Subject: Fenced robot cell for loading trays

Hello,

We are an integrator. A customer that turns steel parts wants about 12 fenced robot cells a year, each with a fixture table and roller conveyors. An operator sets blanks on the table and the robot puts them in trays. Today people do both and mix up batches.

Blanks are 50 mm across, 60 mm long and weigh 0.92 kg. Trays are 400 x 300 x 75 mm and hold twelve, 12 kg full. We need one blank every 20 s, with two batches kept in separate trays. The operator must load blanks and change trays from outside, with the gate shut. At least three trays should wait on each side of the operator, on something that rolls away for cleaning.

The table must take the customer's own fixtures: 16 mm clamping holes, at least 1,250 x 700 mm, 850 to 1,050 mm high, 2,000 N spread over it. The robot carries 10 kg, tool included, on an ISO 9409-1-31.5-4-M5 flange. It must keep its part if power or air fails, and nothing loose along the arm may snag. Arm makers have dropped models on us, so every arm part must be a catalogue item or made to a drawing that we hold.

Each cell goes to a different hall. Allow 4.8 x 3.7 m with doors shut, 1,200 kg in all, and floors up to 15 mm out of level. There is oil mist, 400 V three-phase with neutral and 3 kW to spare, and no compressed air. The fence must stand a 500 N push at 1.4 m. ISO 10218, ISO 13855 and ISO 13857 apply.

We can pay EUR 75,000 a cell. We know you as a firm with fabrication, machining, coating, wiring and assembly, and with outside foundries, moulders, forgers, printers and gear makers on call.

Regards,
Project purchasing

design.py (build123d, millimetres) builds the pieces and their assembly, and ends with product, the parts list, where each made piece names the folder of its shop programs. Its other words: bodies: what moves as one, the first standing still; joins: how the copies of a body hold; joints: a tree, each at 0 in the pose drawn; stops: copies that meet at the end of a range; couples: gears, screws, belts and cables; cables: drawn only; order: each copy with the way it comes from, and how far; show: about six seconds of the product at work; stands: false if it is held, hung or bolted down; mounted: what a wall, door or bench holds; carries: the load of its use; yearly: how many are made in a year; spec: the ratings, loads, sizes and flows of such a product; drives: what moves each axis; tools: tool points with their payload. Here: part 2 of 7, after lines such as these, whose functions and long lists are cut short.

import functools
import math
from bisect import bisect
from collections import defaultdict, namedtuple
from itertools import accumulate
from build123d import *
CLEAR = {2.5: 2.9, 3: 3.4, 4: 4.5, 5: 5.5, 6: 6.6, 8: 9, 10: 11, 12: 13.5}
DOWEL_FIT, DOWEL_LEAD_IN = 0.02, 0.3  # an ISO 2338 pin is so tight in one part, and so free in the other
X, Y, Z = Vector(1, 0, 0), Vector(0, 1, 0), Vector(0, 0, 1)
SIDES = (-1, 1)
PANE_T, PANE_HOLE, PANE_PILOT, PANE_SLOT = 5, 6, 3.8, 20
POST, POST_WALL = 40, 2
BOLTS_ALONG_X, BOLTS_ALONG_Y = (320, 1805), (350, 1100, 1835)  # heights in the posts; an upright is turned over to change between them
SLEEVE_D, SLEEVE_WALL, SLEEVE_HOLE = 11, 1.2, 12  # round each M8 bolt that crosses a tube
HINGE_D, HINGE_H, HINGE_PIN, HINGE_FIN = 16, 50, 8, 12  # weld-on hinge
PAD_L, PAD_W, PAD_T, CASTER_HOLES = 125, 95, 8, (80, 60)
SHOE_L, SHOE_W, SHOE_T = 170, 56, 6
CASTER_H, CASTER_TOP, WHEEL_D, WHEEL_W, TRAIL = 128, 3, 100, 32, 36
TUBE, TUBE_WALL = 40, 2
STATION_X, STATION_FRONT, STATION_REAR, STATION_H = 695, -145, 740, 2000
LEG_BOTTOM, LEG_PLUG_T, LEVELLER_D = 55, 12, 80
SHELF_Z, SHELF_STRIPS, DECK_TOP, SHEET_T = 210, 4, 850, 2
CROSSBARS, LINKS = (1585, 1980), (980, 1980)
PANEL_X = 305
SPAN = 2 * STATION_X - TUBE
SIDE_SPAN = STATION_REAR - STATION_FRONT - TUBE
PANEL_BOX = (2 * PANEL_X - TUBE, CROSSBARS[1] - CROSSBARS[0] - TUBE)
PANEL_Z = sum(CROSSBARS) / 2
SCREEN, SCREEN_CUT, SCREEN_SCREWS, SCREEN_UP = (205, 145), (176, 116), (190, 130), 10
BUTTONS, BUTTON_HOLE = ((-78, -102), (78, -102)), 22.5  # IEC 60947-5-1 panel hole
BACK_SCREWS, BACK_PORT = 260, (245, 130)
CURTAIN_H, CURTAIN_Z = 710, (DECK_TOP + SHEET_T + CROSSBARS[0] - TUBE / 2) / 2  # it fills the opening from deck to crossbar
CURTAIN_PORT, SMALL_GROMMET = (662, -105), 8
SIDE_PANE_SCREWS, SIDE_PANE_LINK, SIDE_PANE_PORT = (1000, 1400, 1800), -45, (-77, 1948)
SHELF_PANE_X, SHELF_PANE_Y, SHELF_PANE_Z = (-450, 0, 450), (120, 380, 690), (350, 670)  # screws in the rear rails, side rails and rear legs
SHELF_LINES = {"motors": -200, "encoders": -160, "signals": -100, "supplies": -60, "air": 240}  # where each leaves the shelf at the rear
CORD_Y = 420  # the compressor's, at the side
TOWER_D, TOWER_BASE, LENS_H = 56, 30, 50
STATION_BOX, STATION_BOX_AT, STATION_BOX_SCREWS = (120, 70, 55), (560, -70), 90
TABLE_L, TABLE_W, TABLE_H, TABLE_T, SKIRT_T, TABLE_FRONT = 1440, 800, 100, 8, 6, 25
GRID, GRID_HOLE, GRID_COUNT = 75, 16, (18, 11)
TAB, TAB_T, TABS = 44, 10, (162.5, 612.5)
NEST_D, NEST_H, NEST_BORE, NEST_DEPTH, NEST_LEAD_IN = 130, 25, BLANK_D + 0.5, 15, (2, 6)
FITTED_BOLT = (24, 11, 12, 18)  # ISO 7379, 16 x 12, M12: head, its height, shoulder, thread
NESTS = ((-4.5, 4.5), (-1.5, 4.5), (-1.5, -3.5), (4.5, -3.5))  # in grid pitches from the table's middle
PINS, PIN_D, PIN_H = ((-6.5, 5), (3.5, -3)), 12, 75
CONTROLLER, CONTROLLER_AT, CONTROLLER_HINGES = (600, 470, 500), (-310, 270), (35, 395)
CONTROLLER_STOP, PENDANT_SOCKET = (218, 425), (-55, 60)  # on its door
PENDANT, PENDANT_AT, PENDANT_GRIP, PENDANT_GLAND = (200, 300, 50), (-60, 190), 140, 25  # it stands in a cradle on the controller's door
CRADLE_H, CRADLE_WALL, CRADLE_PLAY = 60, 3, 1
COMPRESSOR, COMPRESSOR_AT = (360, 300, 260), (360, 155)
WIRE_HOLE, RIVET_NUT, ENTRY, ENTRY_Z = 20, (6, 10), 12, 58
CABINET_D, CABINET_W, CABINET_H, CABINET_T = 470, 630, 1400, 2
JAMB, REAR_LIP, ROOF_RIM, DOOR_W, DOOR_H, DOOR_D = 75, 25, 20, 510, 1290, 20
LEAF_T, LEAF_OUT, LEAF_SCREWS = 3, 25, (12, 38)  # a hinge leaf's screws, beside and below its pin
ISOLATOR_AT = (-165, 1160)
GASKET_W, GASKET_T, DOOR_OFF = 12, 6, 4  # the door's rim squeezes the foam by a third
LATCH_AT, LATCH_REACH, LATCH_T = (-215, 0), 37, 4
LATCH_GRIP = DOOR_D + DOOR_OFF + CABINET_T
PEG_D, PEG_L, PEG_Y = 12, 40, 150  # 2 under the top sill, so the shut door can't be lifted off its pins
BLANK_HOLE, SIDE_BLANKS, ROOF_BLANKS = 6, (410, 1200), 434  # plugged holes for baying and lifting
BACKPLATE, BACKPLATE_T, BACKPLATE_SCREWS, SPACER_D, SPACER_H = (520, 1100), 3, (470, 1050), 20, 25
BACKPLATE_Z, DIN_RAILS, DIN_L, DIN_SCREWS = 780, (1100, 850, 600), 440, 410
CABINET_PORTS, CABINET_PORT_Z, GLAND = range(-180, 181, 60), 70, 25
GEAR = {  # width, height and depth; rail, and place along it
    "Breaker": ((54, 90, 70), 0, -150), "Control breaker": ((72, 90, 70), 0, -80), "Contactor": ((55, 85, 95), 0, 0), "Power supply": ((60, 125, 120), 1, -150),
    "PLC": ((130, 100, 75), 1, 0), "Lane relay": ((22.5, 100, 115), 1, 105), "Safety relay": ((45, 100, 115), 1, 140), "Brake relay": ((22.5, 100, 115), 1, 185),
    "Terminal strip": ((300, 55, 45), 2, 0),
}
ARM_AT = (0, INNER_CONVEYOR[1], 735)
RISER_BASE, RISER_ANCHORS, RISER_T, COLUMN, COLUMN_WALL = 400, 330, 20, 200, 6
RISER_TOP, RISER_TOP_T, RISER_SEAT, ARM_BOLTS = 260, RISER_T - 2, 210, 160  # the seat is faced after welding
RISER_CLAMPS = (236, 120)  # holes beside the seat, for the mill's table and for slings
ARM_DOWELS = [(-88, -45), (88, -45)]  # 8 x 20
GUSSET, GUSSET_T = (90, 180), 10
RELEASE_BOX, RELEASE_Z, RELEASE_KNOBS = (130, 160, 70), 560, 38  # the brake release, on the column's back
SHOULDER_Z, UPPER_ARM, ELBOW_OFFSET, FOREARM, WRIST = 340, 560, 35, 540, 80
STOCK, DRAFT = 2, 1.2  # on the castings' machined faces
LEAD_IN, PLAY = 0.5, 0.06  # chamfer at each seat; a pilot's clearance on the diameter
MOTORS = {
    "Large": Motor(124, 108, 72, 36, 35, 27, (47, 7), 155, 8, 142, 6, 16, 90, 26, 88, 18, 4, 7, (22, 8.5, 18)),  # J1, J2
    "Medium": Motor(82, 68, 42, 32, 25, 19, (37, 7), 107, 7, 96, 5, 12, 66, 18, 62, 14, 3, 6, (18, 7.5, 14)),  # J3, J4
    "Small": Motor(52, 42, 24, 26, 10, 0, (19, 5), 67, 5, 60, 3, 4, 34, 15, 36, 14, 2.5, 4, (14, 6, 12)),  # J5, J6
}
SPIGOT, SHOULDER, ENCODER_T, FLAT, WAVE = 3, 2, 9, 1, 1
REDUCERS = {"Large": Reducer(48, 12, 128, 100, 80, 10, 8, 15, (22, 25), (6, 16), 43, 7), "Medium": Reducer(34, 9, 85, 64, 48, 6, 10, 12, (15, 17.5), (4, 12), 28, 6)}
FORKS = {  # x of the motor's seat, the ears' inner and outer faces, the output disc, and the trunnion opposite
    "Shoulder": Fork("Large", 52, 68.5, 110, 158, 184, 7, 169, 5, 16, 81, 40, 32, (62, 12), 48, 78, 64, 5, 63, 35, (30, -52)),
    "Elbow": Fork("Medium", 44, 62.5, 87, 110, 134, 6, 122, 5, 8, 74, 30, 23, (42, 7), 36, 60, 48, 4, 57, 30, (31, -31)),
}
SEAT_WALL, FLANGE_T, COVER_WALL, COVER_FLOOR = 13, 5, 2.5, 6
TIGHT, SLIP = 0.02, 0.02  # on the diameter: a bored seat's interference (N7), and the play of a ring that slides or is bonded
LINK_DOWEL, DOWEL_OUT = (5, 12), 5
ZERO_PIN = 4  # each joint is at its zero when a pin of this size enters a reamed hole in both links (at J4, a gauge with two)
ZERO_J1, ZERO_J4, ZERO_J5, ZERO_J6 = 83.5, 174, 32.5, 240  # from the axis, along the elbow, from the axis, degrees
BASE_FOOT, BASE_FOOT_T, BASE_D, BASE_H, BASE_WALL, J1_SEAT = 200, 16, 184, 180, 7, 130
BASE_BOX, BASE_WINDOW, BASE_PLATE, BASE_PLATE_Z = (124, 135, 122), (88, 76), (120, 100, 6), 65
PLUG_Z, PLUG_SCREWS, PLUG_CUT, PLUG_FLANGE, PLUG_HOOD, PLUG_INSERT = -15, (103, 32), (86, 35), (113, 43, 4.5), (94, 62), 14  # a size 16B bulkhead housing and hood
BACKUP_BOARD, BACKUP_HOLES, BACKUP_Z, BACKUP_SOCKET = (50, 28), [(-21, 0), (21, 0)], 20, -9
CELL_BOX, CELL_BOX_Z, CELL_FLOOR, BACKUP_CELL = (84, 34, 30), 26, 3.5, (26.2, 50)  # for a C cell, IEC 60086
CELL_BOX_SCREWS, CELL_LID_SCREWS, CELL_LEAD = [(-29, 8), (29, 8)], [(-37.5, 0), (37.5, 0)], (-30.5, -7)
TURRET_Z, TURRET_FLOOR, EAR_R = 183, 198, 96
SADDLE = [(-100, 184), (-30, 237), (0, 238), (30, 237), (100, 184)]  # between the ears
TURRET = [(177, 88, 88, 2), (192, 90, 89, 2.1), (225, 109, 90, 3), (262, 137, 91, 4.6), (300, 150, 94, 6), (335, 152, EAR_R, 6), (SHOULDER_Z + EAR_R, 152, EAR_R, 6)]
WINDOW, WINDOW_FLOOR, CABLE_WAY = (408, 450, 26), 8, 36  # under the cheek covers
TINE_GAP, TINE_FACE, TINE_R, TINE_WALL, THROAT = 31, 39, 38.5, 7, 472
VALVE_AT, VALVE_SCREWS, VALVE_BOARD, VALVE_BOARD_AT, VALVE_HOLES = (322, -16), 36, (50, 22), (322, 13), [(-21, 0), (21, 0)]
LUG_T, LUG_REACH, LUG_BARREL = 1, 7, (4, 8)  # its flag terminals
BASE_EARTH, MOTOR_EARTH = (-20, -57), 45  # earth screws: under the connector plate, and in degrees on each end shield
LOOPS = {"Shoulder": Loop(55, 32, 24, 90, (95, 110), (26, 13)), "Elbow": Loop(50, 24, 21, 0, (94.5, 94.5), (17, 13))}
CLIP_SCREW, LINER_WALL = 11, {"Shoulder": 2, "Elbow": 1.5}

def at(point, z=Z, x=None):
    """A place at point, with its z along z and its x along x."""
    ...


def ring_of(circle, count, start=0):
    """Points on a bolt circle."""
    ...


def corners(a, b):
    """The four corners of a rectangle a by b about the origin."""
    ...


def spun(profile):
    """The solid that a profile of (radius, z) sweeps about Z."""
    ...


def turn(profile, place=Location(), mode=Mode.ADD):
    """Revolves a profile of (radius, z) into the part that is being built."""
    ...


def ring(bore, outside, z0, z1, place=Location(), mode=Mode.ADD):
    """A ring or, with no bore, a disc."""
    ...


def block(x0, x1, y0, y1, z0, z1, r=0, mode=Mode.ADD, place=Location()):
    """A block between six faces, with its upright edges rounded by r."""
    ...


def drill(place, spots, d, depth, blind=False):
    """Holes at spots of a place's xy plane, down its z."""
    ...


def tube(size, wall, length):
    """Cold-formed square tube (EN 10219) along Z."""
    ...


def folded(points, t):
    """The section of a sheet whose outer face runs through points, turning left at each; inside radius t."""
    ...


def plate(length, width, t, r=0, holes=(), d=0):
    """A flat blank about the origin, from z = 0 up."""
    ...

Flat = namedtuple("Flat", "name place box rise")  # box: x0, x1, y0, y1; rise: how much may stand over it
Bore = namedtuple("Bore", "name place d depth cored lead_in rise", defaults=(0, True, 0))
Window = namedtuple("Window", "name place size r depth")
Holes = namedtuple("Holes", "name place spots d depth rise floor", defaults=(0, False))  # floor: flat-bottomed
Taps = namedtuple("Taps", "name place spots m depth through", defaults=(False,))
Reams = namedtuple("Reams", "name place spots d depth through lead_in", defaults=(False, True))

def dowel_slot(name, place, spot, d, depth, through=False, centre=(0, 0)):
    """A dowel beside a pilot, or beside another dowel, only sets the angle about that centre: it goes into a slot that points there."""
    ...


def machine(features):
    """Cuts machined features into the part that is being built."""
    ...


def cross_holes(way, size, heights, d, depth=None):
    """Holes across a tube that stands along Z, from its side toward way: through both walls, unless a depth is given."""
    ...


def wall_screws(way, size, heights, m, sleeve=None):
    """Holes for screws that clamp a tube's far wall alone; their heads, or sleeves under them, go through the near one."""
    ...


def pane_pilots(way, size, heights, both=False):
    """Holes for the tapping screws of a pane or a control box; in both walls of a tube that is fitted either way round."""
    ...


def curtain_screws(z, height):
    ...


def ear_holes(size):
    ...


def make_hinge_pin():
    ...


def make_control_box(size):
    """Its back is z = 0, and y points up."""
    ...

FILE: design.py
def make_leg_shoe():
    with BuildPart() as shoe:
        plate(SHOE_L, SHOE_W, SHOE_T, 15, [(k * (SHOE_L / 2 - 20), 0) for k in SIDES], CLEAR[10])
    return shoe.part


def make_caster_plate():
    with BuildPart() as top:
        block(-50, 50, -42, 42, -CASTER_TOP, 0, 8)
        drill(Location(), corners(*CASTER_HOLES), CLEAR[8], CASTER_TOP)
        turn([(0, -CASTER_TOP), (33, -CASTER_TOP), (33, -10), (10, -10), (10, -20.1), (15, -20.1), (15, -23), (0, -23)])
    return top.part


def make_caster_fork():
    axle = (TRAIL, WHEEL_D / 2 - CASTER_H)
    with BuildPart() as fork:
        ring(20.1, 70, -20, -10)
        for side in SIDES:
            with BuildSketch(Plane.XZ.offset(side * (WHEEL_W / 2 + 2))):
                Polygon((-28, -14), (-22, -50), (TRAIL - 12, axle[1] - 14), (TRAIL + 14, axle[1] - 12), (TRAIL + 20, -45), (28, -14), align=None)
            extrude(amount=side * 3)
        with BuildSketch(Plane.XZ):  # brake pedal
            Polygon((26, -20), (70, -26), (98, -16), (96, -12), (69, -21), (26, -15), align=None)
        extrude(amount=WHEEL_W / 2, both=True)
        ring(0, 12, -WHEEL_W / 2 - 10, WHEEL_W / 2 + 10, at((axle[0], 0, axle[1]), Y))
    return fork.part


def make_caster_wheel():
    with BuildPart() as wheel:
        ring(12.1, WHEEL_D, -WHEEL_W / 2, WHEEL_W / 2)
        chamfer(wheel.edges().filter_by(GeomType.CIRCLE).group_by(SortBy.RADIUS)[-1], 4)
        ring(12.1, 24, -WHEEL_W / 2 - 1.8, WHEEL_W / 2 + 1.8)
    return wheel.part


# ================================================================ Loading station
PANEL_SCREWS_Z = [PANEL_Z + k * BACK_SCREWS / 2 for k in SIDES]
FRONT_UPRIGHT_CUTS = [*wall_screws(-X, TUBE, curtain_screws(CURTAIN_Z - LEG_BOTTOM, CURTAIN_H), 5), pane_pilots(-X, TUBE, [z - LEG_BOTTOM for z in SIDE_PANE_SCREWS]),
                      pane_pilots(Y, TUBE, [z - LEG_BOTTOM for z in PANEL_SCREWS_Z], True)]
FENCE_UPRIGHT_CUTS = [cross_holes(X, TUBE, [BOLTS_ALONG_X[1] - DECK_TOP], SLEEVE_HOLE)]
REAR_LEG_CUTS = [pane_pilots(Y, TUBE, [z - LEG_BOTTOM for z in SHELF_PANE_Z])]
REAR_RAIL_CUTS = [pane_pilots(X, TUBE, [SPAN / 2 + x for x in SHELF_PANE_X])]
SIDE_RAIL_CUTS = [*wall_screws(Y, TUBE, [y - STATION_FRONT - TUBE / 2 for y in TABS], 8), pane_pilots(X, TUBE, [y - STATION_FRONT - TUBE / 2 for y in SHELF_PANE_Y], True)]
LINK_CUTS = [*wall_screws(Y, TUBE, [(-STATION_FRONT - TUBE) / 2], 8), pane_pilots(X, TUBE, [SIDE_PANE_LINK - STATION_FRONT - TUBE / 2], True)]
PANEL_POST_HOLES = [z - CROSSBARS[0] - TUBE / 2 for z in PANEL_SCREWS_Z]
PANEL_POST_CUTS = [cross_holes(Y, TUBE, PANEL_POST_HOLES, RIVET_NUT[0], TUBE / 4), pane_pilots(-Y, TUBE, PANEL_POST_HOLES)]


def make_front_upright():
    with BuildPart() as upright:
        tube(TUBE, TUBE_WALL, STATION_H - LEG_BOTTOM)
        machine(FRONT_UPRIGHT_CUTS)
    return upright.part


def make_fence_upright():
    with BuildPart() as upright:
        tube(TUBE, TUBE_WALL, STATION_H - DECK_TOP)
        machine(FENCE_UPRIGHT_CUTS)
    return upright.part


def make_rear_leg():
    with BuildPart() as leg:
        tube(TUBE, TUBE_WALL, DECK_TOP - LEG_BOTTOM)
        machine(REAR_LEG_CUTS)
    return leg.part


def make_cross_rail(cuts=()):
    with BuildPart() as cross:
        tube(TUBE, TUBE_WALL, SPAN)
        machine(cuts)
    return cross.part


def make_side_rail():
    with BuildPart() as side:
        tube(TUBE, TUBE_WALL, SIDE_SPAN)
        machine(SIDE_RAIL_CUTS)
    return side.part


def make_upright_link():
    with BuildPart() as link:
        tube(TUBE, TUBE_WALL, -STATION_FRONT - TUBE)
        machine(LINK_CUTS)
    return link.part


def make_panel_post():
    with BuildPart() as post:
        tube(TUBE, TUBE_WALL, PANEL_BOX[1])
        machine(PANEL_POST_CUTS)
    return post.part


def make_rivet_nut():
    """The bulge that setting raises behind the wall isn't drawn."""
    with BuildPart() as nut:
        ring(4, RIVET_NUT[0], -RIVET_NUT[1], 0)
    return nut.part


LEG_PLUG_CUTS = [Taps("levelling foot", Pos(0, 0, LEG_PLUG_T), [(0, 0)], 12, LEG_PLUG_T, True)]


def make_leg_plug():
    with BuildPart() as plug:
        plate(TUBE, TUBE, LEG_PLUG_T, 2 * TUBE_WALL)
        machine(LEG_PLUG_CUTS)
    return plug.part


def make_levelling_foot():
    with BuildPart() as foot:
        turn([(0, 0), (LEVELLER_D / 2, 0), (LEVELLER_D / 2, 8), (10, 18), (6, 20), (6, 85), (0, 85)])
        drill(Pos(0, 0, 18), [(0, 0.35 * LEVELLER_D)], CLEAR[8], 18)
    return foot.part


def make_shelf():
    with BuildPart() as shelf:
        plate(SPAN / SHELF_STRIPS - 2, SIDE_SPAN + TUBE, SHEET_T, 3)
    return shelf.part


DECK_DEPTH = TABLE_FRONT - STATION_FRONT + 10
DECK_Y = TABLE_FRONT - 2 - DECK_DEPTH / 2
STATION_BOX_HOLES = [(k * STATION_BOX_SCREWS / 2, 0) for k in SIDES]


def make_deck():
    """The right half; the left one is turned over."""
    with BuildPart() as deck:
        plate(SPAN / 2 - 3, DECK_DEPTH, SHEET_T, 3)
        top = Pos(-SPAN / 4, -DECK_Y, SHEET_T)
        drill(top * Pos(*STATION_BOX_AT), STATION_BOX_HOLES, CLEAR[5], SHEET_T)
        drill(top, [STATION_BOX_AT], WIRE_HOLE, SHEET_T)
        drill(top, [CURTAIN_PORT], SMALL_GROMMET, SHEET_T)
    return deck.part


# The panes leave the light curtain as the only way through the station. In each, x runs along the cell's x or y, and y is the height over the floor
SHELF_RAILS_Z = (SHELF_Z - TUBE / 2, DECK_TOP - TUBE / 2)
LINE_Z, LAP = SHELF_Z + SHEET_T + ENTRY_Z, TUBE / 2 - 5
Pane = namedtuple("Pane", "along up screws slots ports", defaults=((), ()))
PANES = {
    "Side": Pane((STATION_FRONT - LAP, -POST / 2 - 1), (DECK_TOP, CROSSBARS[1] + LAP), [*((STATION_FRONT, z) for z in SIDE_PANE_SCREWS), *((SIDE_PANE_LINK, z) for z in LINKS)], ports=[SIDE_PANE_PORT]),
    "Window": Pane((PANEL_X - LAP, STATION_X + LAP), (CROSSBARS[0] - LAP, CROSSBARS[1] + LAP), [(x, z) for x in (PANEL_X, STATION_X) for z in PANEL_SCREWS_Z]),
    "Shelf side": Pane((POST / 2 + 2, STATION_REAR + LAP), (SHELF_RAILS_Z[0] - LAP, SHELF_RAILS_Z[1] + LAP), [(y, z) for y in SHELF_PANE_Y for z in SHELF_RAILS_Z], [CORD_Y]),
    "Shelf rear": Pane((-STATION_X - LAP, STATION_X + LAP), (SHELF_RAILS_Z[0] - LAP, SHELF_RAILS_Z[1] + LAP),
                       [*((x, z) for x in SHELF_PANE_X for z in SHELF_RAILS_Z), *((k * STATION_X, z) for k in SIDES for z in SHELF_PANE_Z)], list(SHELF_LINES.values())),
}


def make_pane(kind):
    """Its slots drop over the cables, and are too narrow for a hand."""
    p = PANES[kind]
    with BuildPart() as pane:
        block(*p.along, *p.up, 0, PANE_T, 5)
        drill(Pos(0, 0, PANE_T), p.screws, PANE_HOLE, PANE_T)
        for port in p.ports:
            drill(Pos(0, 0, PANE_T), [port], WIRE_HOLE, PANE_T)
        for x in p.slots:
            block(x - PANE_SLOT / 2, x + PANE_SLOT / 2, 0, LINE_Z + 15, 0, PANE_T, 8, Mode.SUBTRACT)
    return pane.part


def make_panel_face():
    with BuildPart() as face:
        plate(*PANEL_BOX, SHEET_T, 0, BUTTONS, BUTTON_HOLE)
        block(-SCREEN_CUT[0] / 2, SCREEN_CUT[0] / 2, SCREEN_UP - SCREEN_CUT[1] / 2, SCREEN_UP + SCREEN_CUT[1] / 2, 0, SHEET_T, 2, Mode.SUBTRACT)
        drill(Pos(0, SCREEN_UP, SHEET_T), corners(*SCREEN_SCREWS), CLEAR[4], SHEET_T)
    return face.part


def make_panel_back():
    with BuildPart() as back:
        plate(2 * PANEL_X + TUBE - 10, PANEL_BOX[1] - 4, SHEET_T, 3, corners(2 * PANEL_X, BACK_SCREWS), CLEAR[4])
        drill(Pos(0, 0, SHEET_T), [BACK_PORT], WIRE_HOLE, SHEET_T)
    return back.part


def make_grommet(bore, hole):
    with BuildPart() as grommet:
        turn([(bore / 2, -5), (hole / 2 - 0.5, -5), (hole / 2, -4), (hole / 2, 0), (hole / 2 + 2, 0), (hole / 2 + 1.5, 2), (bore / 2, 2)])
    return grommet.part


def make_touch_panel():
    with BuildPart() as panel:
        plate(*SCREEN, 10, 5)
        block(-78, 78, -48, 48, 8.5, 10, 0, Mode.SUBTRACT)
        block(1 - SCREEN_CUT[0] / 2, SCREEN_CUT[0] / 2 - 1, 1 - SCREEN_CUT[1] / 2, SCREEN_CUT[1] / 2 - 1, -24, 0, 3)
        drill(Rot(180, 0, 0), corners(*SCREEN_SCREWS), 4, 9)
    return panel.part


def make_stop_button():
    with BuildPart() as button:
        turn([(0, -16), (11, -16), (11, 0), (15, 0), (15, 14), (20, 18), (20, 26), (14, 31), (0, 32)])
    return button.part


def make_stop_collar():
    with BuildPart() as collar:
        ring(BUTTON_HOLE, 60, 0, 1)
    return collar.part


def make_reset_button():
    with BuildPart() as button:
        turn([(0, -16), (11, -16), (11, 0), (15, 0), (15, 10), (12, 10), (12, 15), (0, 15)])
    return button.part


def make_contact_block():
    with BuildPart() as contacts:
        turn([(0, -26), (15, -26), (15, 0), (11, 0), (11, -16), (0, -16)])
    return contacts.part


def make_button_box():
    with BuildPart() as box:
        plate(*STATION_BOX, 6)
        drill(Rot(180, 0, 0), STATION_BOX_HOLES, 5, 12)
    return box.part


def make_box_button():
    with BuildPart() as button:
        turn([(0, 0), (15, 0), (15, 8), (12, 8), (12, 14), (0, 14)])
    return button.part


def make_tower_base():
    with BuildPart() as base:
        turn([(0, 0), (16, 0), (TOWER_D / 2, 14), (TOWER_D / 2, TOWER_BASE), (0, TOWER_BASE)])
        drill(Rot(180, 0, 0), [(0, 0)], 8, 20)
    return base.part


def make_tower_lamp():
    with BuildPart() as lamp:
        ring(0, TOWER_D, 0, LENS_H)
        chamfer(lamp.edges().filter_by(GeomType.CIRCLE), 1.5)
    return lamp.part


NEST_HOLES = [(0, k * GRID / 2) for k in SIDES]
TABLE_CUTS = [Reams("nest bolts", Pos(0, 0, TABLE_T), [(i * GRID + x, j * GRID + y) for i, j in NESTS for x, y in NEST_HOLES], GRID_HOLE, TABLE_T, True, False)]


def make_table_top():
    """The grid holes that take the nests' fitted bolts are reamed."""
    with BuildPart() as top:
        with BuildSketch():
            RectangleRounded(TABLE_L, TABLE_W, 3)
            with GridLocations(GRID, GRID, *GRID_COUNT):
                Circle(GRID_HOLE / 2, mode=Mode.SUBTRACT)  # system 16 clamps
        extrude(amount=TABLE_T)
    return top.part


def make_table_skirt():
    with BuildPart() as skirt:
        plate(TABLE_L, TABLE_H - TABLE_T, SKIRT_T)
    return skirt.part


def make_table_rib():
    with BuildPart() as rib:
        plate(TABLE_W - 2 * SKIRT_T, TABLE_H - TABLE_T, SKIRT_T)
    return rib.part


TAB_CUTS = [Taps("table screw", Pos(0, 0, TAB_T), [(0, 0)], 8, TAB_T, True)]


def make_table_tab():
    with BuildPart() as tab:
        plate(2 * (TABLE_L / 2 - SKIRT_T - STATION_X), TAB, TAB_T)
        machine(TAB_CUTS)
    return tab.part


NEST_PROFILE = [(NEST_D / 2 - 1, 0), (NEST_D / 2, 1), (NEST_D / 2, NEST_H - 1), (NEST_D / 2 - 1, NEST_H), (NEST_BORE / 2 + NEST_LEAD_IN[0], NEST_H),
                (NEST_BORE / 2, NEST_H - NEST_LEAD_IN[1]), (NEST_BORE / 2, NEST_H - NEST_DEPTH), (10, NEST_H - NEST_DEPTH), (10, 0)]
NEST_CUTS = [Reams("bolt shoulders", Rot(180, 0, 0), NEST_HOLES, GRID_HOLE, FITTED_BOLT[2] - TABLE_T + 1), Taps("table bolts", Pos(0, 0, NEST_H), NEST_HOLES, 12, FITTED_BOLT[3] + 1, True),
             Holes("peg holes", Pos(0, 0, NEST_H), ring_of(100, 6), 10, NEST_H)]


def make_fitted_bolt():
    """From below: its ground shoulder fills the table's hole and the nest's, and so places the nest within 0.05."""
    head, height, shoulder, screwed = FITTED_BOLT
    r, end = GRID_HOLE / 2 - 0.02, -shoulder - screwed
    with BuildPart() as bolt:
        turn([(0, end), (5, end), (6, end + 1), (6, -shoulder), (r - LEAD_IN, -shoulder), (r, LEAD_IN - shoulder), (r, 0), (head / 2, 0), (head / 2, height), (0, height)])
        with BuildSketch(Plane.XY.offset(height)):
            RegularPolygon(4, 6, major_radius=False)
        extrude(amount=-6, mode=Mode.SUBTRACT)
    return bolt.part


def make_nest():
    with BuildPart() as nest:
        turn(NEST_PROFILE)
        machine(NEST_CUTS)
    return nest.part


PIN_RELIEF = (-10.5, -7)
PIN_PROFILE = [(0, -30), (5, -30), (6, -29), (6, PIN_RELIEF[0]), *((4.7, z) for z in PIN_RELIEF), (GRID_HOLE / 2 - 0.2, PIN_RELIEF[1]), (GRID_HOLE / 2 - 0.2, 0), (11, 0), (11, 4), (PIN_D / 2, 4), (PIN_D / 2, PIN_H - 6), (PIN_D / 2 - 3, PIN_H), (0, PIN_H)]


def make_locating_pin():
    with BuildPart() as pin:
        turn(PIN_PROFILE)
    return pin.part


ROBOT_CONTROLLER = "robot controller, six servo amplifiers, safe zones, speed and standstill, key for automatic and teach, 400 V 2 kVA"
CONTROLLER_DOOR = at((0, -CONTROLLER[1] / 2 - 16, 0), -Y)


def make_controller():
    w, d, h = CONTROLLER
    with BuildPart() as controller:
        plate(w, d, h, 4)
        block(10 - w / 2, w / 2 - 10, -d / 2 - 16, -d / 2, 15, h - 15, 3)  # door
        block(w / 2 - 140, w / 2 - 25, -d / 2 - 19, -d / 2 - 16, h - 143, h - 30)  # operator's panel
        for k in SIDES:  # its fault reset and cycle start buttons
            ring(0, 18, 0, 10, CONTROLLER_DOOR * Pos(*CONTROLLER_STOP) * Pos(24 * k, -50))
        for z in CONTROLLER_HINGES:
            ring(0, 16, z, z + 70, Pos(w / 2 - 5, -d / 2 - 7))
        block(w / 2 - 12, w / 2, -170, -100, h - 110, h - 35, 0, Mode.SUBTRACT)  # hand hold
        ring(0, 60, 0, 25, at((90 - w / 2, -d / 2 - 16, h - 90), -Y))  # breaker handle
        for k in range(6):  # heat exchanger
            block(w / 2, w / 2 + 12, 15 + 35 * k, 35 + 35 * k, 60, h - 60)
        block(85, w / 2 - 25, d / 2, d / 2 + ENTRY, ENTRY_Z - 20, ENTRY_Z + 20)  # cable clamps
        cradle, half, deep = CONTROLLER_DOOR * Pos(*PENDANT_AT), PENDANT_GRIP / 2 + CRADLE_PLAY, PENDANT[2] + 2 * CRADLE_PLAY
        block(-half - CRADLE_WALL, half + CRADLE_WALL, -CRADLE_WALL, CRADLE_H, 0, deep + CRADLE_WALL, place=cradle)
        block(-half, half, 0, CRADLE_H, 0, deep, 0, Mode.SUBTRACT, cradle)
        block(-12, 12, -CRADLE_WALL, CRADLE_H, 0, deep + CRADLE_WALL, 0, Mode.SUBTRACT, cradle)  # slot for the pendant's cable
        socket = CONTROLLER_DOOR * Pos(*PENDANT_SOCKET)
        block(-28, 28, -28, 28, 0, 3, 4, place=socket)
        ring(0, 18, 0, ENTRY, socket)
    return controller.part


def make_controller_grille():
    with BuildPart() as grille:
        plate(110, 310, 8, 3)
        for k in range(-7, 8):
            block(-45, 45, 19 * k - 4, 19 * k + 4, 4, 8, 0, Mode.SUBTRACT)
    return grille.part


def make_controller_stop():
    with BuildPart() as button:
        turn([(0, 0), (14, 0), (14, 12), (20, 16), (20, 24), (14, 28), (0, 29)])
    return button.part


def make_mode_switch():
    with BuildPart() as switch:
        turn([(0, 0), (12, 0), (11, 8), (0, 8)])
        block(-1.2, 1.2, -9, 9, 8, 26)  # its key
    return switch.part


TEACH_PENDANT = "teach pendant with three-position enabling switch and emergency stop, two channels each, 10 m cable, 24 V 8 W"


def make_pendant():
    """Its back is z = 0, and it stands on y = 0."""
    w, h, t = PENDANT
    with BuildPart() as pendant:
        block(-PENDANT_GRIP / 2, PENDANT_GRIP / 2, 0, h - 20, 0, t, 15)
        block(-w / 2, w / 2, h / 2, h, 0, t, 20)
        block(15 - w / 2, w / 2 - 55, h / 2 + 20, h - 20, t - 2, t, 2, Mode.SUBTRACT)  # screen
        with BuildSketch(Plane.XY.offset(t)):  # jog keys
            with Locations((0, 105)), GridLocations(19, 22, 6, 3):
                RectangleRounded(14, 16, 2)
        extrude(amount=1)
        block(-PENDANT_GRIP / 2 - 8, 0, 75, 135, 10, t - 10, 4)  # enabling switch
        ring(0, 16, 0, PENDANT_GLAND, at((0, 0, t / 2), -Y))
    return pendant.part


def make_compressor():
    w, d, h = COMPRESSOR
    with BuildPart() as compressor:
        plate(w, d, h, 20)
        for k in range(-3, 4):
            block(44 * k - 8, 44 * k + 8, -d / 2, 8 - d / 2, 25, h - 25, 0, Mode.SUBTRACT)
        for k in SIDES:  # air outlet and cord grip
            ring(0, 18, 0, ENTRY, at((k * w / 3, d / 2, ENTRY_Z), Y))
    return compressor.part


# ================================================================ Cabinet: x out of its door, the back's outer face at x = 0
WALL_H = CABINET_H - 2 * CABINET_T


def make_cabinet_side(hinges):
    """The one that takes the hinges stands upside down."""
    with BuildPart() as side:
        extrude(folded([(CABINET_T, REAR_LIP), (CABINET_T, 0), (CABINET_D, 0), (CABINET_D, JAMB)], CABINET_T), WALL_H / 2, both=True)
        drill(at((CABINET_D / 2, 0, 0), -Y), corners(*SIDE_BLANKS), BLANK_HOLE, CABINET_T)
        for z in hinges:
            leaf = at((CABINET_D, (CABINET_W - DOOR_W) / 2 - HINGE_FIN - LEAF_OUT, CABINET_H / 2 - z), X, Y)
            drill(leaf, [(0, drop) for drop in LEAF_SCREWS], RIVET_NUT[0], CABINET_T)
    return side.part


CABINET_HINGE = "lift-off cabinet hinge 16 x 100, screw-on pin and weld-on barrel"


def make_hinge_leaf():
    with BuildPart() as half:
        add(make_hinge_pin())
        block(HINGE_FIN - LEAF_T, HINGE_FIN, -LEAF_OUT - 8, 3, -HINGE_H, -1)
        drill(at((HINGE_FIN, -LEAF_OUT, 0), X, Y), [(0, -drop) for drop in LEAF_SCREWS], CLEAR[4], LEAF_T)
    return half.part


def make_cabinet_back():
    with BuildPart() as back:
        plate(CABINET_W - 10, WALL_H, CABINET_T, 0, [(y, CABINET_PORT_Z - CABINET_H / 2) for y in CABINET_PORTS], GLAND + 0.5)
    return back.part


def make_cable_gland():
    """Its rubber insert, with a hole to suit each cable, isn't drawn."""
    with BuildPart() as gland:
        with BuildSketch():
            RegularPolygon(15, 6, major_radius=False)
        extrude(amount=6)
        turn([(0, -10), (GLAND / 2, -10), (GLAND / 2, 6), (14.5, 8), (14.5, 18), (11, 22), (0, 22)])
        ring(0, 19, -10, 22, mode=Mode.SUBTRACT)
    return gland.part


def make_gland_nut():
    with BuildPart() as nut:
        with BuildSketch():
            RegularPolygon(16, 6, major_radius=False)
            Circle(GLAND / 2, mode=Mode.SUBTRACT)
        extrude(amount=6)
    return nut.part


def pan(length, width, depth):
    """A sheet with its four edges folded down to a rim at z = 0."""
    for plane, a, b in ((Plane.XZ, length, width), (Plane.YZ, width, length)):
        extrude(plane * folded([(a / 2, 0), (a / 2, depth), (-a / 2, depth), (-a / 2, 0)], CABINET_T), b / 2 - 2 * CABINET_T, both=True)


def make_cabinet_roof():
    """It lies on the walls, and its rim laps over them."""
    with BuildPart() as roof:
        pan(CABINET_D + 4 * CABINET_T, CABINET_W + 4 * CABINET_T, ROOF_RIM)
        drill(Pos(0, 0, ROOF_RIM), [(0, k * ROOF_BLANKS / 2) for k in SIDES], BLANK_HOLE, CABINET_T)
    return roof.part


def make_cabinet_floor():
    with BuildPart() as floor:
        plate(CABINET_D, CABINET_W, CABINET_T, 2 * CABINET_T, corners(CABINET_D - 120, CABINET_W - 120), CLEAR[10])
    return floor.part

def make_cabinet_sill():
    with BuildPart() as sill:
        plate(CABINET_W - 2 * JAMB, JAMB, CABINET_T)
    return sill.part


def make_cabinet_door():
    with BuildPart() as door:
        pan(DOOR_W, DOOR_H, DOOR_D)
        drill(Pos(0, 0, DOOR_D), [(ISOLATOR_AT[0], ISOLATOR_AT[1] - CABINET_H / 2), LATCH_AT], BUTTON_HOLE, CABINET_T)
    return door.part


def make_door_peg():
    with BuildPart() as peg:
        ring(0, PEG_D, 0, PEG_L)
    return peg.part


def make_door_gasket():
    with BuildPart() as gasket:
        with BuildSketch():
            Rectangle(DOOR_W - CABINET_T + GASKET_W, DOOR_H - CABINET_T + GASKET_W)
            Rectangle(DOOR_W - CABINET_T - GASKET_W, DOOR_H - CABINET_T - GASKET_W, mode=Mode.SUBTRACT)
        extrude(amount=GASKET_T)
    return gasket.part


QUARTER_TURN = "quarter-turn cabinet lock M22 x 1.5, slotted insert, cam for a grip of 26"


def make_latch_housing():
    with BuildPart() as housing:
        turn([(6.05, -22), (11, -22), (11, 0), (14, 0), (13, 3), (8.05, 3), (8.05, -1), (6.05, -1)])
    return housing.part


def make_latch_nut():
    with BuildPart() as nut:
        with BuildSketch():
            RegularPolygon(13.5, 6, major_radius=False)
            Circle(11, mode=Mode.SUBTRACT)
        extrude(amount=-5)
    return nut.part


def make_latch_spindle():
    end = 0.2 - LATCH_GRIP - LATCH_T
    with BuildPart() as spindle:
        turn([(0, -LATCH_GRIP), (8, -LATCH_GRIP), (8, -22.1), (6, -22.1), (6, -1), (8, -1), (8, 3), (0, 3)])
        block(-4, 4, -4, 4, end, -LATCH_GRIP)
        block(-6, 6, -1, 1, 0, 3, 0, Mode.SUBTRACT)
        drill(at((0, 0, end), -Z), [(0, 0)], 6, 12)
    return spindle.part


def make_latch_cam():
    """Its two long edges are ramps, which draw the door onto its gasket."""
    with BuildPart() as cam:
        with BuildSketch(Plane.YZ.offset(-LATCH_REACH)):
            Polygon((-10, -LATCH_T), (10, -LATCH_T), (10, -3), (3, 0), (-3, 0), (-10, -3), align=None)
        extrude(amount=LATCH_REACH + 10)
        block(-4.05, 4.05, -4.05, 4.05, -LATCH_T, 0, 0, Mode.SUBTRACT)
    return cam.part


def make_earth_stud():
    with BuildPart() as stud:
        turn([(0, 0), (6, 0), (6, 2), (3, 2), (3, 14), (0, 14)])
    return stud.part


def make_earth_lug():
    with BuildPart() as lug:
        ring(6.4, 12, 0, 1)
        block(5, 16, -2, 2, 0, 1)
        ring(0, 6, 12, 22, at((0, 0, 3.2), X))
    return lug.part


def make_isolator_handle():
    with BuildPart() as handle:
        plate(75, 90, 14, 6)
        turn([(0, -16), (11, -16), (11, 0), (26, 14), (24, 30), (0, 30)])
        block(-25, 60, -9, 9, 28, 48, 6)
    return handle.part


def make_isolator():
    with BuildPart() as isolator:
        turn([(0, -70), (28, -70), (28, 0), (11, 0), (11, -16), (0, -16)])
    return isolator.part


SPACER_CUTS = [Taps("backplate screw", Pos(0, 0, SPACER_H), [(0, 0)], 8, SPACER_H, True)]


def make_backplate_spacer():
    with BuildPart() as spacer:
        ring(0, SPACER_D, 0, SPACER_H)
        machine(SPACER_CUTS)
    return spacer.part


DIN_HOLES = [(k * DIN_SCREWS / 2, 0) for k in SIDES]
BACKPLATE_CUTS = [Holes("rivet nuts", Pos(0, z - BACKPLATE_Z, BACKPLATE_T), DIN_HOLES, RIVET_NUT[0], BACKPLATE_T) for z in DIN_RAILS]


def make_backplate():
    with BuildPart() as backplate:
        plate(*BACKPLATE, BACKPLATE_T, 5, corners(*BACKPLATE_SCREWS), CLEAR[8])
        machine(BACKPLATE_CUTS)
    return backplate.part


def make_din_rail():
    with BuildPart() as din:
        with BuildSketch(Plane.YZ):
            half = [(13.5, 0), (13.5, 6.5), (17.5, 6.5), (17.5, 7.5), (12.5, 7.5), (12.5, 1)]
            Polygon(*half, *((-y, z) for y, z in half[::-1]), align=None)
        extrude(amount=DIN_L / 2, both=True)
        drill(Pos(0, 0, 1), DIN_HOLES, CLEAR[4], 1)
    return din.part


def make_gear(name):
    """Switchgear whose foot clips over the lips of the top-hat rail."""
    w, h, d = GEAR[name][0]
    with BuildPart() as gear:
        block(-w / 2, w / 2, -h / 2, h / 2, 4, 0.7 * d)
        block(-w / 2, w / 2, -h / 4, h / 4, 0.7 * d, d)
        block(-w / 2, w / 2, -17.5, 17.5, 6.5, 7.5, 0, Mode.SUBTRACT)
        block(-w / 2, w / 2, -16.9, 16.9, 4, 6.5, 0, Mode.SUBTRACT)
    return gear.part


# ================================================================ Riser
RISER_BASE_CUTS = [Holes("floor anchors and vent", Pos(0, 0, RISER_T), [(0, 0), *corners(RISER_ANCHORS, RISER_ANCHORS)], 22, RISER_T)]
RISER_FACE = Pos(0, 0, RISER_TOP_T)
RISER_TOP_CUTS = [Holes("clamp holes", Pos(0, 0, RISER_T), corners(*RISER_CLAMPS), 9, RISER_T), Taps("arm screws", Pos(0, 0, RISER_T), corners(ARM_BOLTS, ARM_BOLTS), 10, RISER_T, True),
                  Flat("arm's seat", RISER_FACE, (-RISER_SEAT / 2, RISER_SEAT / 2, -RISER_TOP / 2, RISER_TOP / 2), RISER_T - RISER_TOP_T), Reams("arm dowels", RISER_FACE, ARM_DOWELS, 8 - DOWEL_FIT, 12)]
COLUMN_CUTS = [Taps("brake release", at((0, COLUMN / 2, RELEASE_Z - RISER_T), Y, -X), ear_holes(RELEASE_BOX), 5, COLUMN_WALL, True)]


def make_riser_base():
    with BuildPart() as base:
        plate(RISER_BASE, RISER_BASE, RISER_T, 20)
        machine(RISER_BASE_CUTS)
    return base.part


def make_riser_column():
    with BuildPart() as column:
        tube(COLUMN, COLUMN_WALL, ARM_AT[2] - RISER_T - RISER_TOP_T)
        machine(COLUMN_CUTS)
    return column.part


def make_riser_top():
    with BuildPart() as top:
        plate(RISER_TOP, RISER_TOP, RISER_T, 20)
        machine(RISER_TOP_CUTS)
    return top.part


def make_riser_gusset():
    a, b = GUSSET
    with BuildPart() as gusset:
        with BuildSketch():
            Polygon((15, 0), (a, 0), (a, 15), (15, b), (0, b), (0, 15), align=None)
        extrude(amount=GUSSET_T)
    return gusset.part


BRAKE_RELEASE = "brake release unit for six axes: selector, hold-to-run button, charger and NiMH pack, 24 V 1 A"


def make_brake_release():
    with BuildPart() as unit:
        add(make_control_box(RELEASE_BOX))
        selector = Pos(-RELEASE_KNOBS, RELEASE_KNOBS, RELEASE_BOX[2])
        ring(0, 32, 0, 6, selector)
        block(-4, 4, -16, 16, 6, 20, 2, place=selector)
        ring(0, 16, 0, ENTRY, at((RELEASE_BOX[0] / 2, 0, RELEASE_BOX[2] / 2), X))  # cable gland
    return unit.part


# ================================================================ Sculpted bodies
# The five castings are heat-treated to T6 before milling, and the pattern-maker rounds the cores' edges R3; neither is listed or drawn
def section(x, y0, y1, z0, z1, n, mid, slope, side):
    """The outline across X at x: y0 to y1 wide at height mid, z0 to z1 high. n: 2 an ellipse, 3 full, 6 nearly square; (above, below) if they differ. Both halves lean in from mid by slope, the draft."""
    y, half, edges = (y0 + y1) / 2, (y1 - y0) / 2, []
    for high, power in zip((z1 - mid, z0 - mid), n if isinstance(n, tuple) else (n, n)):
        if abs(high) < 1e-6:
            edges.append(Edge.make_line((x, y1, mid), (x, y0, mid)))
            continue
        lean = min(slope * abs(high), 0.6 * half)
        turns = [k * math.pi / 400 for k in range(401)]
        rise = [abs(math.sin(t)) ** (2 / power) if 0 < k < 400 else 0 for k, t in enumerate(turns)]
        fine = [Vector(x, y + (half - lean * r) * math.copysign(abs(math.cos(t)) ** (2 / power), math.cos(t)), mid + high * r) for t, r in zip(turns, rise)]
        run = [0, *accumulate((b - a).length for a, b in zip(fine, fine[1:]))]
        spots = [(bisect(run, s := run[-1] * k / 12) - 1, s) for k in range(1, 12)]
        points = [fine[0], *(fine[i] + (fine[i + 1] - fine[i]) * ((s - run[i]) / (run[i + 1] - run[i])) for i, s in spots), fine[-1]]
        ways = [Vector(0, -lean, way * high).normalized() * (run[-1] / 12) for way in (1, -1)]
        edges.append(Edge.make_spline(points, ways, parameters=list(range(13)), scale=False))
    return Wire([edges[side < 0], Edge.make_line((x, y0, mid), (x, y1, mid))] if side else edges)


def rounded(s, depth, how):
    """Rows that close the end s over depth: a "dome", a barrel about "y" or "z" (which narrows at its tip, for draft), or "flat" with an edge of that radius."""
    x, y0, y1, z0, z1, n, mid = s
    y, out = (y0 + y1) / 2, []
    for f in (0.12, 0.2, 0.3, 0.4, 0.5, 0.6, 0.7, 0.8, 0.87, 0.93, 0.97, 0.99, 1):
        fy, fz = {"dome": (f, f), "y": (1, f), "z": (f, 1 - (1 - f) ** 4 * 1.3), "flat": (1, 1)}[how]
        edge = abs(depth) * (1 - f) * (how == "flat")
        out.append((x + depth * (1 - math.sqrt(1 - f * f)), y + (y0 - y) * fy + edge, y + (y1 - y) * fy - edge, mid + (z0 - mid) * fz + edge, mid + (z1 - mid) * fz - edge, n, mid))
    return out


def even(rows):
    """Rows at even steps, on curves that pass through the given ones and never overshoot them: a loft through uneven sections bulges."""
    flat = [(*r[:5], *(r[5] if isinstance(r[5], tuple) else (r[5], r[5])), r[6]) for r in rows]
    steps = [math.hypot(b[0] - a[0], max(abs(v - u) for u, v in zip(a[1:5], b[1:5]))) for a, b in zip(flat, flat[1:])]
    rates = [[(v - u) / h for u, v in zip(a, b)] for a, b, h in zip(flat, flat[1:], steps)]
    slopes = [rates[0], *([2 * p * q / (p + q) if p * q > 0 else 0 for p, q in zip(a, b)] for a, b in zip(rates, rates[1:])), rates[-1]]
    out, count = [], min(max(round(sum(steps) / 15), 20), 40)
    for i in range(count):
        s, k = i * sum(steps) / (count - 1), 0
        while k < len(steps) - 1 and s > steps[k]:
            s, k = s - steps[k], k + 1
        t, h = s / steps[k], steps[k]
        r = [(1 + 2 * t) * (1 - t) ** 2 * a + t * (1 - t) ** 2 * h * p + t * t * (3 - 2 * t) * b + t * t * (t - 1) * h * q for a, b, p, q in zip(flat[k], flat[k + 1], slopes[k], slopes[k + 1])]
        out.append((*r[:5], (r[5], r[6]), r[7]))
    return out


def laid(rows, wall, start, end, past):
    rows = [(*r[:5], r[5] if len(r) > 5 else 2.5, r[6] if len(r) > 6 else (r[3] + r[4]) / 2) for r in rows]
    if wall:
        slope = lambda k, i: (rows[min(k + 1, len(rows) - 1)][i] - rows[max(k - 1, 0)][i]) / (rows[min(k + 1, len(rows) - 1)][0] - rows[max(k - 1, 0)][0])
        rows = [(r[0], *(r[i] + wall * math.hypot(1, slope(k, i)) * (1 if i % 2 else -1) for i in range(1, 5)), *r[5:]) for k, r in enumerate(rows)]
    for way, how in ((1, start), (-1, end)):
        first, rest = (rows[0], rows[1:]) if way > 0 else (rows[-1], rows[-2::-1])
        first = (first[0] + way * (wall if how else -past * bool(wall)), *first[1:])
        rows = ((rounded(first, way * max(how[0] - wall, 1), how[1]) if how else [first]) + rest)[::way]
    return even(rows)


def body(rows, wall=0.0, start=None, end=None, side=0, past=1.0, draft=1.5, on=Plane.XY):
    """A smooth solid along X through rows (x, y0, y1, z0, z1, n, mid); n and mid may be left off; mid = z0 (a flat bottom) is for solid bodies with square or dome ends only.
    start, end: (depth, "dome", "y", "z" or "flat") closes that end inside the first or last x, round or with an edge radius, and the next row lies further in than depth; None cuts it square and leaves it open.
    With wall: the room inside, which runs past an open end. side: 1 or -1 gives only what lies above or below mid; a room then reaches 1 past it, so that a half shell is the one less the other. on: where X, Y and Z lie."""
    rows = [(*r[:6], r[6] - side * bool(wall)) for r in laid(rows, wall, start, end, past)]
    near = [(rows[max(k - 1, 0)], rows[min(k + 1, len(rows) - 1)]) for k in range(len(rows))]
    steep = [min(math.hypot(1, max(abs(b[1] - a[1]), abs(b[2] - a[2])) / (b[0] - a[0])), 4) for a, b in near]
    return Solid.make_loft([on * section(*r, math.tan(math.radians(draft)) * s, side) for r, s in zip(rows, steep)])


UPRIGHT, LEVEL = Plane((0, 0, 0), Z, Y), Plane((0, 0, 0), -Y, Z)


def symmetric(rows):
    return [(s, -w, w, -d, d, n, 0) for s, w, d, n in rows]


def prism(plane, points, reach=200):
    """An outline on a plane, drawn out to both sides."""
    return Solid.extrude(plane.offset(-reach) * Face(Wire.make_polygon([(*p, 0) for p in points])), plane.z_dir * 2 * reach)


def past_pad(origin, out, pull, half):
    """All that lies beyond a face's machining stock, which has draft to both sides of the parting."""
    rise = math.tan(math.radians(DRAFT))
    points = [(STOCK + half * rise, 0), (STOCK - half * rise, 2 * half), (200, 2 * half), (200, -2 * half), (STOCK - half * rise, -2 * half)]
    return prism(Plane(origin, out, out.cross(pull)), points, 800)


def fork_slot(gap, floor, along, pull, grow=0):
    """The room between two ears, widening from the parting; floor: (along the pull, along the link)."""
    far, rise = max(s for _, s in floor) + 400, math.tan(math.radians(DRAFT))
    width = [(gap + grow, 0), (gap + grow + 150 * rise, 150), (-gap - grow - 150 * rise, 150), (-gap - grow, 0), (-gap - grow - 150 * rise, -150), (gap + grow + 150 * rise, -150)]
    side = [(p, s - grow) for p, s in floor] + [(floor[-1][0], far), (floor[0][0], far)]
    return (prism(Plane((0, 0, 0), X, X.cross(pull)), width, 1200) & prism(Plane((0, 0, 0), pull, pull.cross(along)), side)).solid()


def rod(d, z0, z1, place):
    return spun([(0, z0), (d / 2, z0), (d / 2, z1), (0, z1)]).moved(place)


def slab(x0, x1, y0, y1, z0, z1):
    return Solid.make_box(x1 - x0, y1 - y0, z1 - z0, Plane((x0, y0, z0)))


def side_of(x, y=0, z=0):
    """A place on a link's right (x > 0) or left side, its z outward and its y up."""
    return at((x, y, z), X if x > 0 else -X, Y if x > 0 else -Y)


def motor_bolts(size):
    k = MOTORS[size]
    return ring_of(k.circle, k.count, 180 / k.count)


def output_bolts(size):
    return ring_of(REDUCERS[size].circle, REDUCERS[size].count, 180 / REDUCERS[size].count)


def output_dowel(size, place, through=0):
    """The slot by which a reducer's dowel clocks the link on its output; through: the thickness, if it isn't blind."""
    r = REDUCERS[size]
    return dowel_slot("output dowel", place, (r.dowel_r, 0), r.dowel[0], through or r.dowel_out + 1, bool(through))


def zero_hole(place, spot, depth, through=False):
    return Reams("zero pin hole", place, [spot], ZERO_PIN, depth, through, False)


def motor_seat(size, seat, recess, rise):
    """The recess, pilot bore and threads that take a motor with its reducer."""
    k = MOTORS[size]
    return [Bore("recess for the reducer", seat, recess, 0, k.body - 6, False, rise), Bore("motor pilot", seat, k.body, SEAT_WALL + 1, k.body - 6),
            Taps("reducer screws", seat, motor_bolts(size), k.m, SEAT_WALL, True)]


def hub_features(name):
    """A link's hub between two ears: the drive on the right, a bearing on the left."""
    f = FORKS[name]
    d, width = f.bearing
    return [*motor_seat(f.size, side_of(f.seat), f.bore, f.gap - f.seat), Bore("spot face", side_of(-f.hub), d + 12, 0, d - 6, False, 5),
            Bore("bearing seat", side_of(-f.hub), d - TIGHT, width + 4, d - 6), zero_hole(side_of(2 - f.gap), f.zero, 9)]


def disc_bolts(name):
    return ring_of(FORKS[name].circle, FORKS[name].count, 180 / FORKS[name].count)


def ear_features(name, z, left):
    """The two ears of a fork at height z: the output disc's pilot on the right, the trunnion's seat on the left."""
    f = FORKS[name]
    return [Bore("output disc pilot", side_of(f.ear, 0, z), f.bore, f.ear - f.gap + 1, f.bore - 6), Taps("output disc screws", side_of(f.ear, 0, z), disc_bolts(name), f.m, 2.5 * f.m),
            Bore("trunnion face", side_of(-f.wall, 0, z), f.flange + 6, 0, f.pilot - 6, False, left - f.wall), Bore("trunnion pilot", side_of(-f.wall, 0, z), f.pilot, f.wall - f.gap + 1, f.pilot - 6),
            Taps("trunnion screws", side_of(-f.wall, 0, z), ring_of(f.pin_circle, 4), f.pin_m, f.wall - f.gap, True),
            Reams("output disc dowel", side_of(f.ear, 0, z), [(f.circle / 2, 0)], LINK_DOWEL[0] - DOWEL_FIT, LINK_DOWEL[1] - DOWEL_OUT + 1), zero_hole(side_of(-f.wall - STOCK, 0, z), f.zero, f.wall + STOCK - f.gap, True),
            Taps("cable clip", Pos(0, 0, z) * clip_place(name), [(CLIP_SCREW, 0)], 4, 9)]


def entry_z(name):
    """Where the harness, on its way up, turns into a service loop; from the joint's axis."""
    loop = LOOPS[name]
    return -math.sqrt((loop.radius + loop.entry) ** 2 - loop.entry ** 2)


def clip_place(name):
    """On the floor of the left ear's pocket, at the start of its loop, with x along the harness; from the joint's axis."""
    floor = -FORKS[name].wall - STOCK
    return Rot(45, 0, 0) * at((floor, 0, -LOOPS[name].radius), -X, -Y) if name == "Shoulder" else at((floor, 0, entry_z(name) - 7), -X, Z)


# Where each link's earth terminal lies, on bare metal inside it, with x toward the wire
LUGS = {
    "turret": at((-FORKS["Shoulder"].wall - STOCK, -14, SHOULDER_Z - 63), -X, Y), "upper arm": at((-FORKS["Elbow"].gap - WINDOW_FLOOR, -19, 443), -X, Y),
    "elbow": at((FORKS["Elbow"].bearing[1] + 3 - FORKS["Elbow"].hub, -32, 8), X, Z), "forearm": at((TINE_FACE - TINE_WALL, -322, 20), -X, Z),
}


def earth_tap(link, wall, from_behind=False):
    """The thread for a link's earth screw, through a wall so thick."""
    return Taps("earth screw", LUGS[link] * (at((0, 0, -wall), -Z) if from_behind else Location()), [(0, 0)], 4, wall, True)


def make_link_lug():
    """The earth wire runs through its barrel."""
    d, length = LUG_BARREL
    with BuildPart() as lug:
        ring(4.3, 8, 0, LUG_T)
        block(3, LUG_REACH, -2.5, 2.5, 0, LUG_T)
        ring(0, d - 0.2, -length / 2, length / 2, at((LUG_REACH, 0, d / 2), Y))
    return lug.part


# ================================================================ Arm: base
BASE_REAR = at((0, BASE_BOX[1], BASE_PLATE_Z), Y, -X)
BASE_PLATE_SCREWS = corners(BASE_WINDOW[0] + 10, BASE_WINDOW[1] + 10)
BASE_DOWELS = [(x, -y) for x, y in ARM_DOWELS]
BASE_CUTS = [
    Flat("foot", at((0, 0, 0), -Z), (-105, 105, -145, 105), 3),
    Flat("rim", Pos(0, 0, BASE_H), (-92, 92, -92, 92), 3), *motor_seat("Large", Pos(0, 0, J1_SEAT), FORKS["Shoulder"].bore, BASE_H - J1_SEAT),
    Holes("spot faces", Pos(0, 0, BASE_FOOT_T - STOCK), corners(ARM_BOLTS, ARM_BOLTS), 22, 0, 3, True), Holes("foot holes", at((0, 0, -STOCK), -Z), corners(ARM_BOLTS, ARM_BOLTS), CLEAR[10], BASE_FOOT_T + STOCK),
    Reams("first riser dowel", at((0, 0, 0), -Z), BASE_DOWELS[:1], 8 + DOWEL_FIT, 10), dowel_slot("second riser dowel", at((0, 0, 0), -Z), BASE_DOWELS[1], 8, 10, centre=BASE_DOWELS[0]),
    zero_hole(Pos(0, 0, BASE_H), (0, -ZERO_J1), 8),
    Flat("connector face", BASE_REAR, (-66, 66, -68, 60), 6), Window("connector window", BASE_REAR, BASE_WINDOW, 8, 14), Taps("connector plate screws", BASE_REAR, BASE_PLATE_SCREWS, 4, 12, True),
    Taps("earth screw", BASE_REAR, [BASE_EARTH], 6, 12, True),
]


@functools.cache
def base_skin():
    rise = math.tan(math.radians(DRAFT))
    w, rear, h = BASE_BOX
    with BuildPart() as skin:
        with BuildSketch(Plane.XY.offset(-STOCK)):
            RectangleRounded(BASE_FOOT, BASE_FOOT, 15)
        extrude(amount=BASE_FOOT_T + STOCK, taper=DRAFT)
        turn([(0, 0), (BASE_D / 2 + 4, 0), (BASE_D / 2 + 4, BASE_FOOT_T), (BASE_D / 2, BASE_FOOT_T + 4), (BASE_D / 2 - BASE_H * rise, BASE_H + STOCK), (0, BASE_H + STOCK)])
        with BuildSketch(Plane.XY.offset(-STOCK)):
            with Locations((0, (rear + 4.5) / 2)):
                RectangleRounded(w + 5, rear + 4.5, 6)
        extrude(amount=h + STOCK, taper=DRAFT)
    return skin.part


@functools.cache
def base_room():
    w, rear, h = BASE_BOX
    r, top = BASE_D / 2 - BASE_WALL - 3, J1_SEAT - SEAT_WALL
    with BuildPart() as room:
        turn([(0, -STOCK), (r + 2, -STOCK), (r, top - 5), (r - 5, top), (0, top)])
        block(BASE_WALL - w / 2, w / 2 - BASE_WALL, 0, rear - 12, -STOCK, h - BASE_WALL - 1, 5)
    return room.part


def make_base():
    with BuildPart() as base:
        add(base_skin())
        add(base_room(), mode=Mode.SUBTRACT)
        machine(BASE_CUTS)
    return base.part


CELL_BOX_AT = Pos(0, CELL_BOX_Z, BASE_PLATE[2])
CONNECTOR_PLATE_CUTS = [Taps("connector screws", Pos(0, PLUG_Z, BASE_PLATE[2]), corners(*PLUG_SCREWS), 4, BASE_PLATE[2], True), Taps("board spacers", Pos(0, BACKUP_Z, BASE_PLATE[2]), BACKUP_HOLES, 3, BASE_PLATE[2], True),
                        Taps("cell box screws", CELL_BOX_AT, CELL_BOX_SCREWS, 3, BASE_PLATE[2], True), Holes("cell lead", CELL_BOX_AT, [CELL_LEAD], SMALL_GROMMET, BASE_PLATE[2]),
                        Holes("base screws", Pos(0, 0, BASE_PLATE[2]), BASE_PLATE_SCREWS, CLEAR[4], BASE_PLATE[2])]


def make_connector_plate():
    t = BASE_PLATE[2]
    with BuildPart() as cover:
        plate(*BASE_PLATE, 5)
        block(-PLUG_CUT[0] / 2, PLUG_CUT[0] / 2, PLUG_Z - PLUG_CUT[1] / 2, PLUG_Z + PLUG_CUT[1] / 2, 0, t, 2, Mode.SUBTRACT)
        machine(CONNECTOR_PLATE_CUTS)
    return cover.part


def make_arm_connector():
    with BuildPart() as plug:
        plate(*PLUG_FLANGE, 4, corners(*PLUG_SCREWS), CLEAR[4])
        plate(PLUG_HOOD[0], PLUG_FLANGE[1], PLUG_HOOD[1], 6)
        block(1 - PLUG_CUT[0] / 2, PLUG_CUT[0] / 2 - 1, 1 - PLUG_CUT[1] / 2, PLUG_CUT[1] / 2 - 1, -PLUG_INSERT, 0, 3)
    return plug.part


CELL_HOLDER = "battery box for one C cell, with contacts, lead and screwed lid"


def make_cell_box():
    """On the outside of the plate, so that the cell is changed with nothing live laid open."""
    (length, _, h), (d, cell) = CELL_BOX, BACKUP_CELL
    with BuildPart() as box:
        plate(*CELL_BOX, 3)
        block(9 - length / 2, length / 2 - 9, -d / 2 - 0.2, d / 2 + 0.2, CELL_FLOOR, h, 1, Mode.SUBTRACT)
        for k in SIDES:
            block(k * cell / 2, k * (cell / 2 + 1), -3, 3, CELL_FLOOR, CELL_FLOOR + 0.7 * d)
        drill(Pos(0, 0, CELL_FLOOR), CELL_BOX_SCREWS, CLEAR[3], CELL_FLOOR)
        drill(Pos(0, 0, CELL_FLOOR), [CELL_LEAD], 4, CELL_FLOOR)
        drill(Pos(0, 0, h), CELL_LID_SCREWS, 3, 8)
    return box.part


def make_cell_lid():
    with BuildPart() as lid:
        plate(*CELL_BOX[:2], 2, 3, CELL_LID_SCREWS, CLEAR[3])
    return lid.part


def make_backup_cell():
    with BuildPart() as cell:
        ring(0, BACKUP_CELL[0], -BACKUP_CELL[1] / 2, BACKUP_CELL[1] / 2)
    return cell.part


def make_board_spacer():
    with BuildPart() as spacer:
        with BuildSketch():
            RegularPolygon(2.75, 6, major_radius=False)
        extrude(amount=5)
        ring(0, 3, -4, 0)
        ring(0, 3, 0.8, 5, mode=Mode.SUBTRACT)
    return spacer.part


def make_backup_board():
    with BuildPart() as board:
        plate(*BACKUP_BOARD, 1.6, 0, BACKUP_HOLES, 3.2)
    return board.part


def make_valve_board():
    with BuildPart() as board:
        plate(*VALVE_BOARD, 1.6, 0, VALVE_HOLES, 3.2)
    return board.part


# ================================================================ Arm: turret
TURRET_LEFT = FORKS["Shoulder"].ear + FORKS["Shoulder"].disc_t
CAP_SCREWS = ring_of(FORKS["Shoulder"].circle, 4, 45)
TURRET_CUTS = [
    Flat("foot", at((0, 0, TURRET_Z), -Z), (-94, 94, -94, 94), 5), Bore("output pilot", at((0, 0, TURRET_Z), -Z), REDUCERS["Large"].output + PLAY, SPIGOT, 22),
    Bore("cable way", at((0, 0, TURRET_Z + SPIGOT), -Z), 28, TURRET_FLOOR - TURRET_Z + 2, 22),
    Holes("counterbores", Pos(0, 0, TURRET_FLOOR), output_bolts("Large"), 21, 0, 42, True), Holes("output screws", at((0, 0, TURRET_Z + SPIGOT), -Z), output_bolts("Large"), CLEAR[10], SADDLE[1][1] - TURRET_Z),
    output_dowel("Large", at((0, 0, TURRET_Z + SPIGOT), -Z)), zero_hole(at((0, 0, TURRET_Z), -Z), (0, ZERO_J1), 16, True),
    Flat("right ear", side_of(FORKS["Shoulder"].ear, 0, SHOULDER_Z), (-99, 99, -125, 99), 5), Flat("left ear", side_of(-TURRET_LEFT, 0, SHOULDER_Z), (-99, 99, -120, 99), 5),
    *ear_features("Shoulder", SHOULDER_Z, TURRET_LEFT), Taps("cap screws", side_of(-TURRET_LEFT, 0, SHOULDER_Z), CAP_SCREWS, 4, 9), Taps("earth screw", LUGS["turret"], [(0, 0)], 4, 9),
]


@functools.cache
def turret_skin():
    f = FORKS["Shoulder"]
    return body(symmetric(TURRET), end=(EAR_R, "y"), on=UPRIGHT).cut(
        past_pad((f.ear, 0, 0), X, Y, EAR_R), past_pad((-TURRET_LEFT, 0, 0), -X, Y, EAR_R)).cut(past_pad((0, 0, TURRET_Z), -Z, Y, 88)).cut(fork_slot(f.gap, SADDLE, Z, Y))
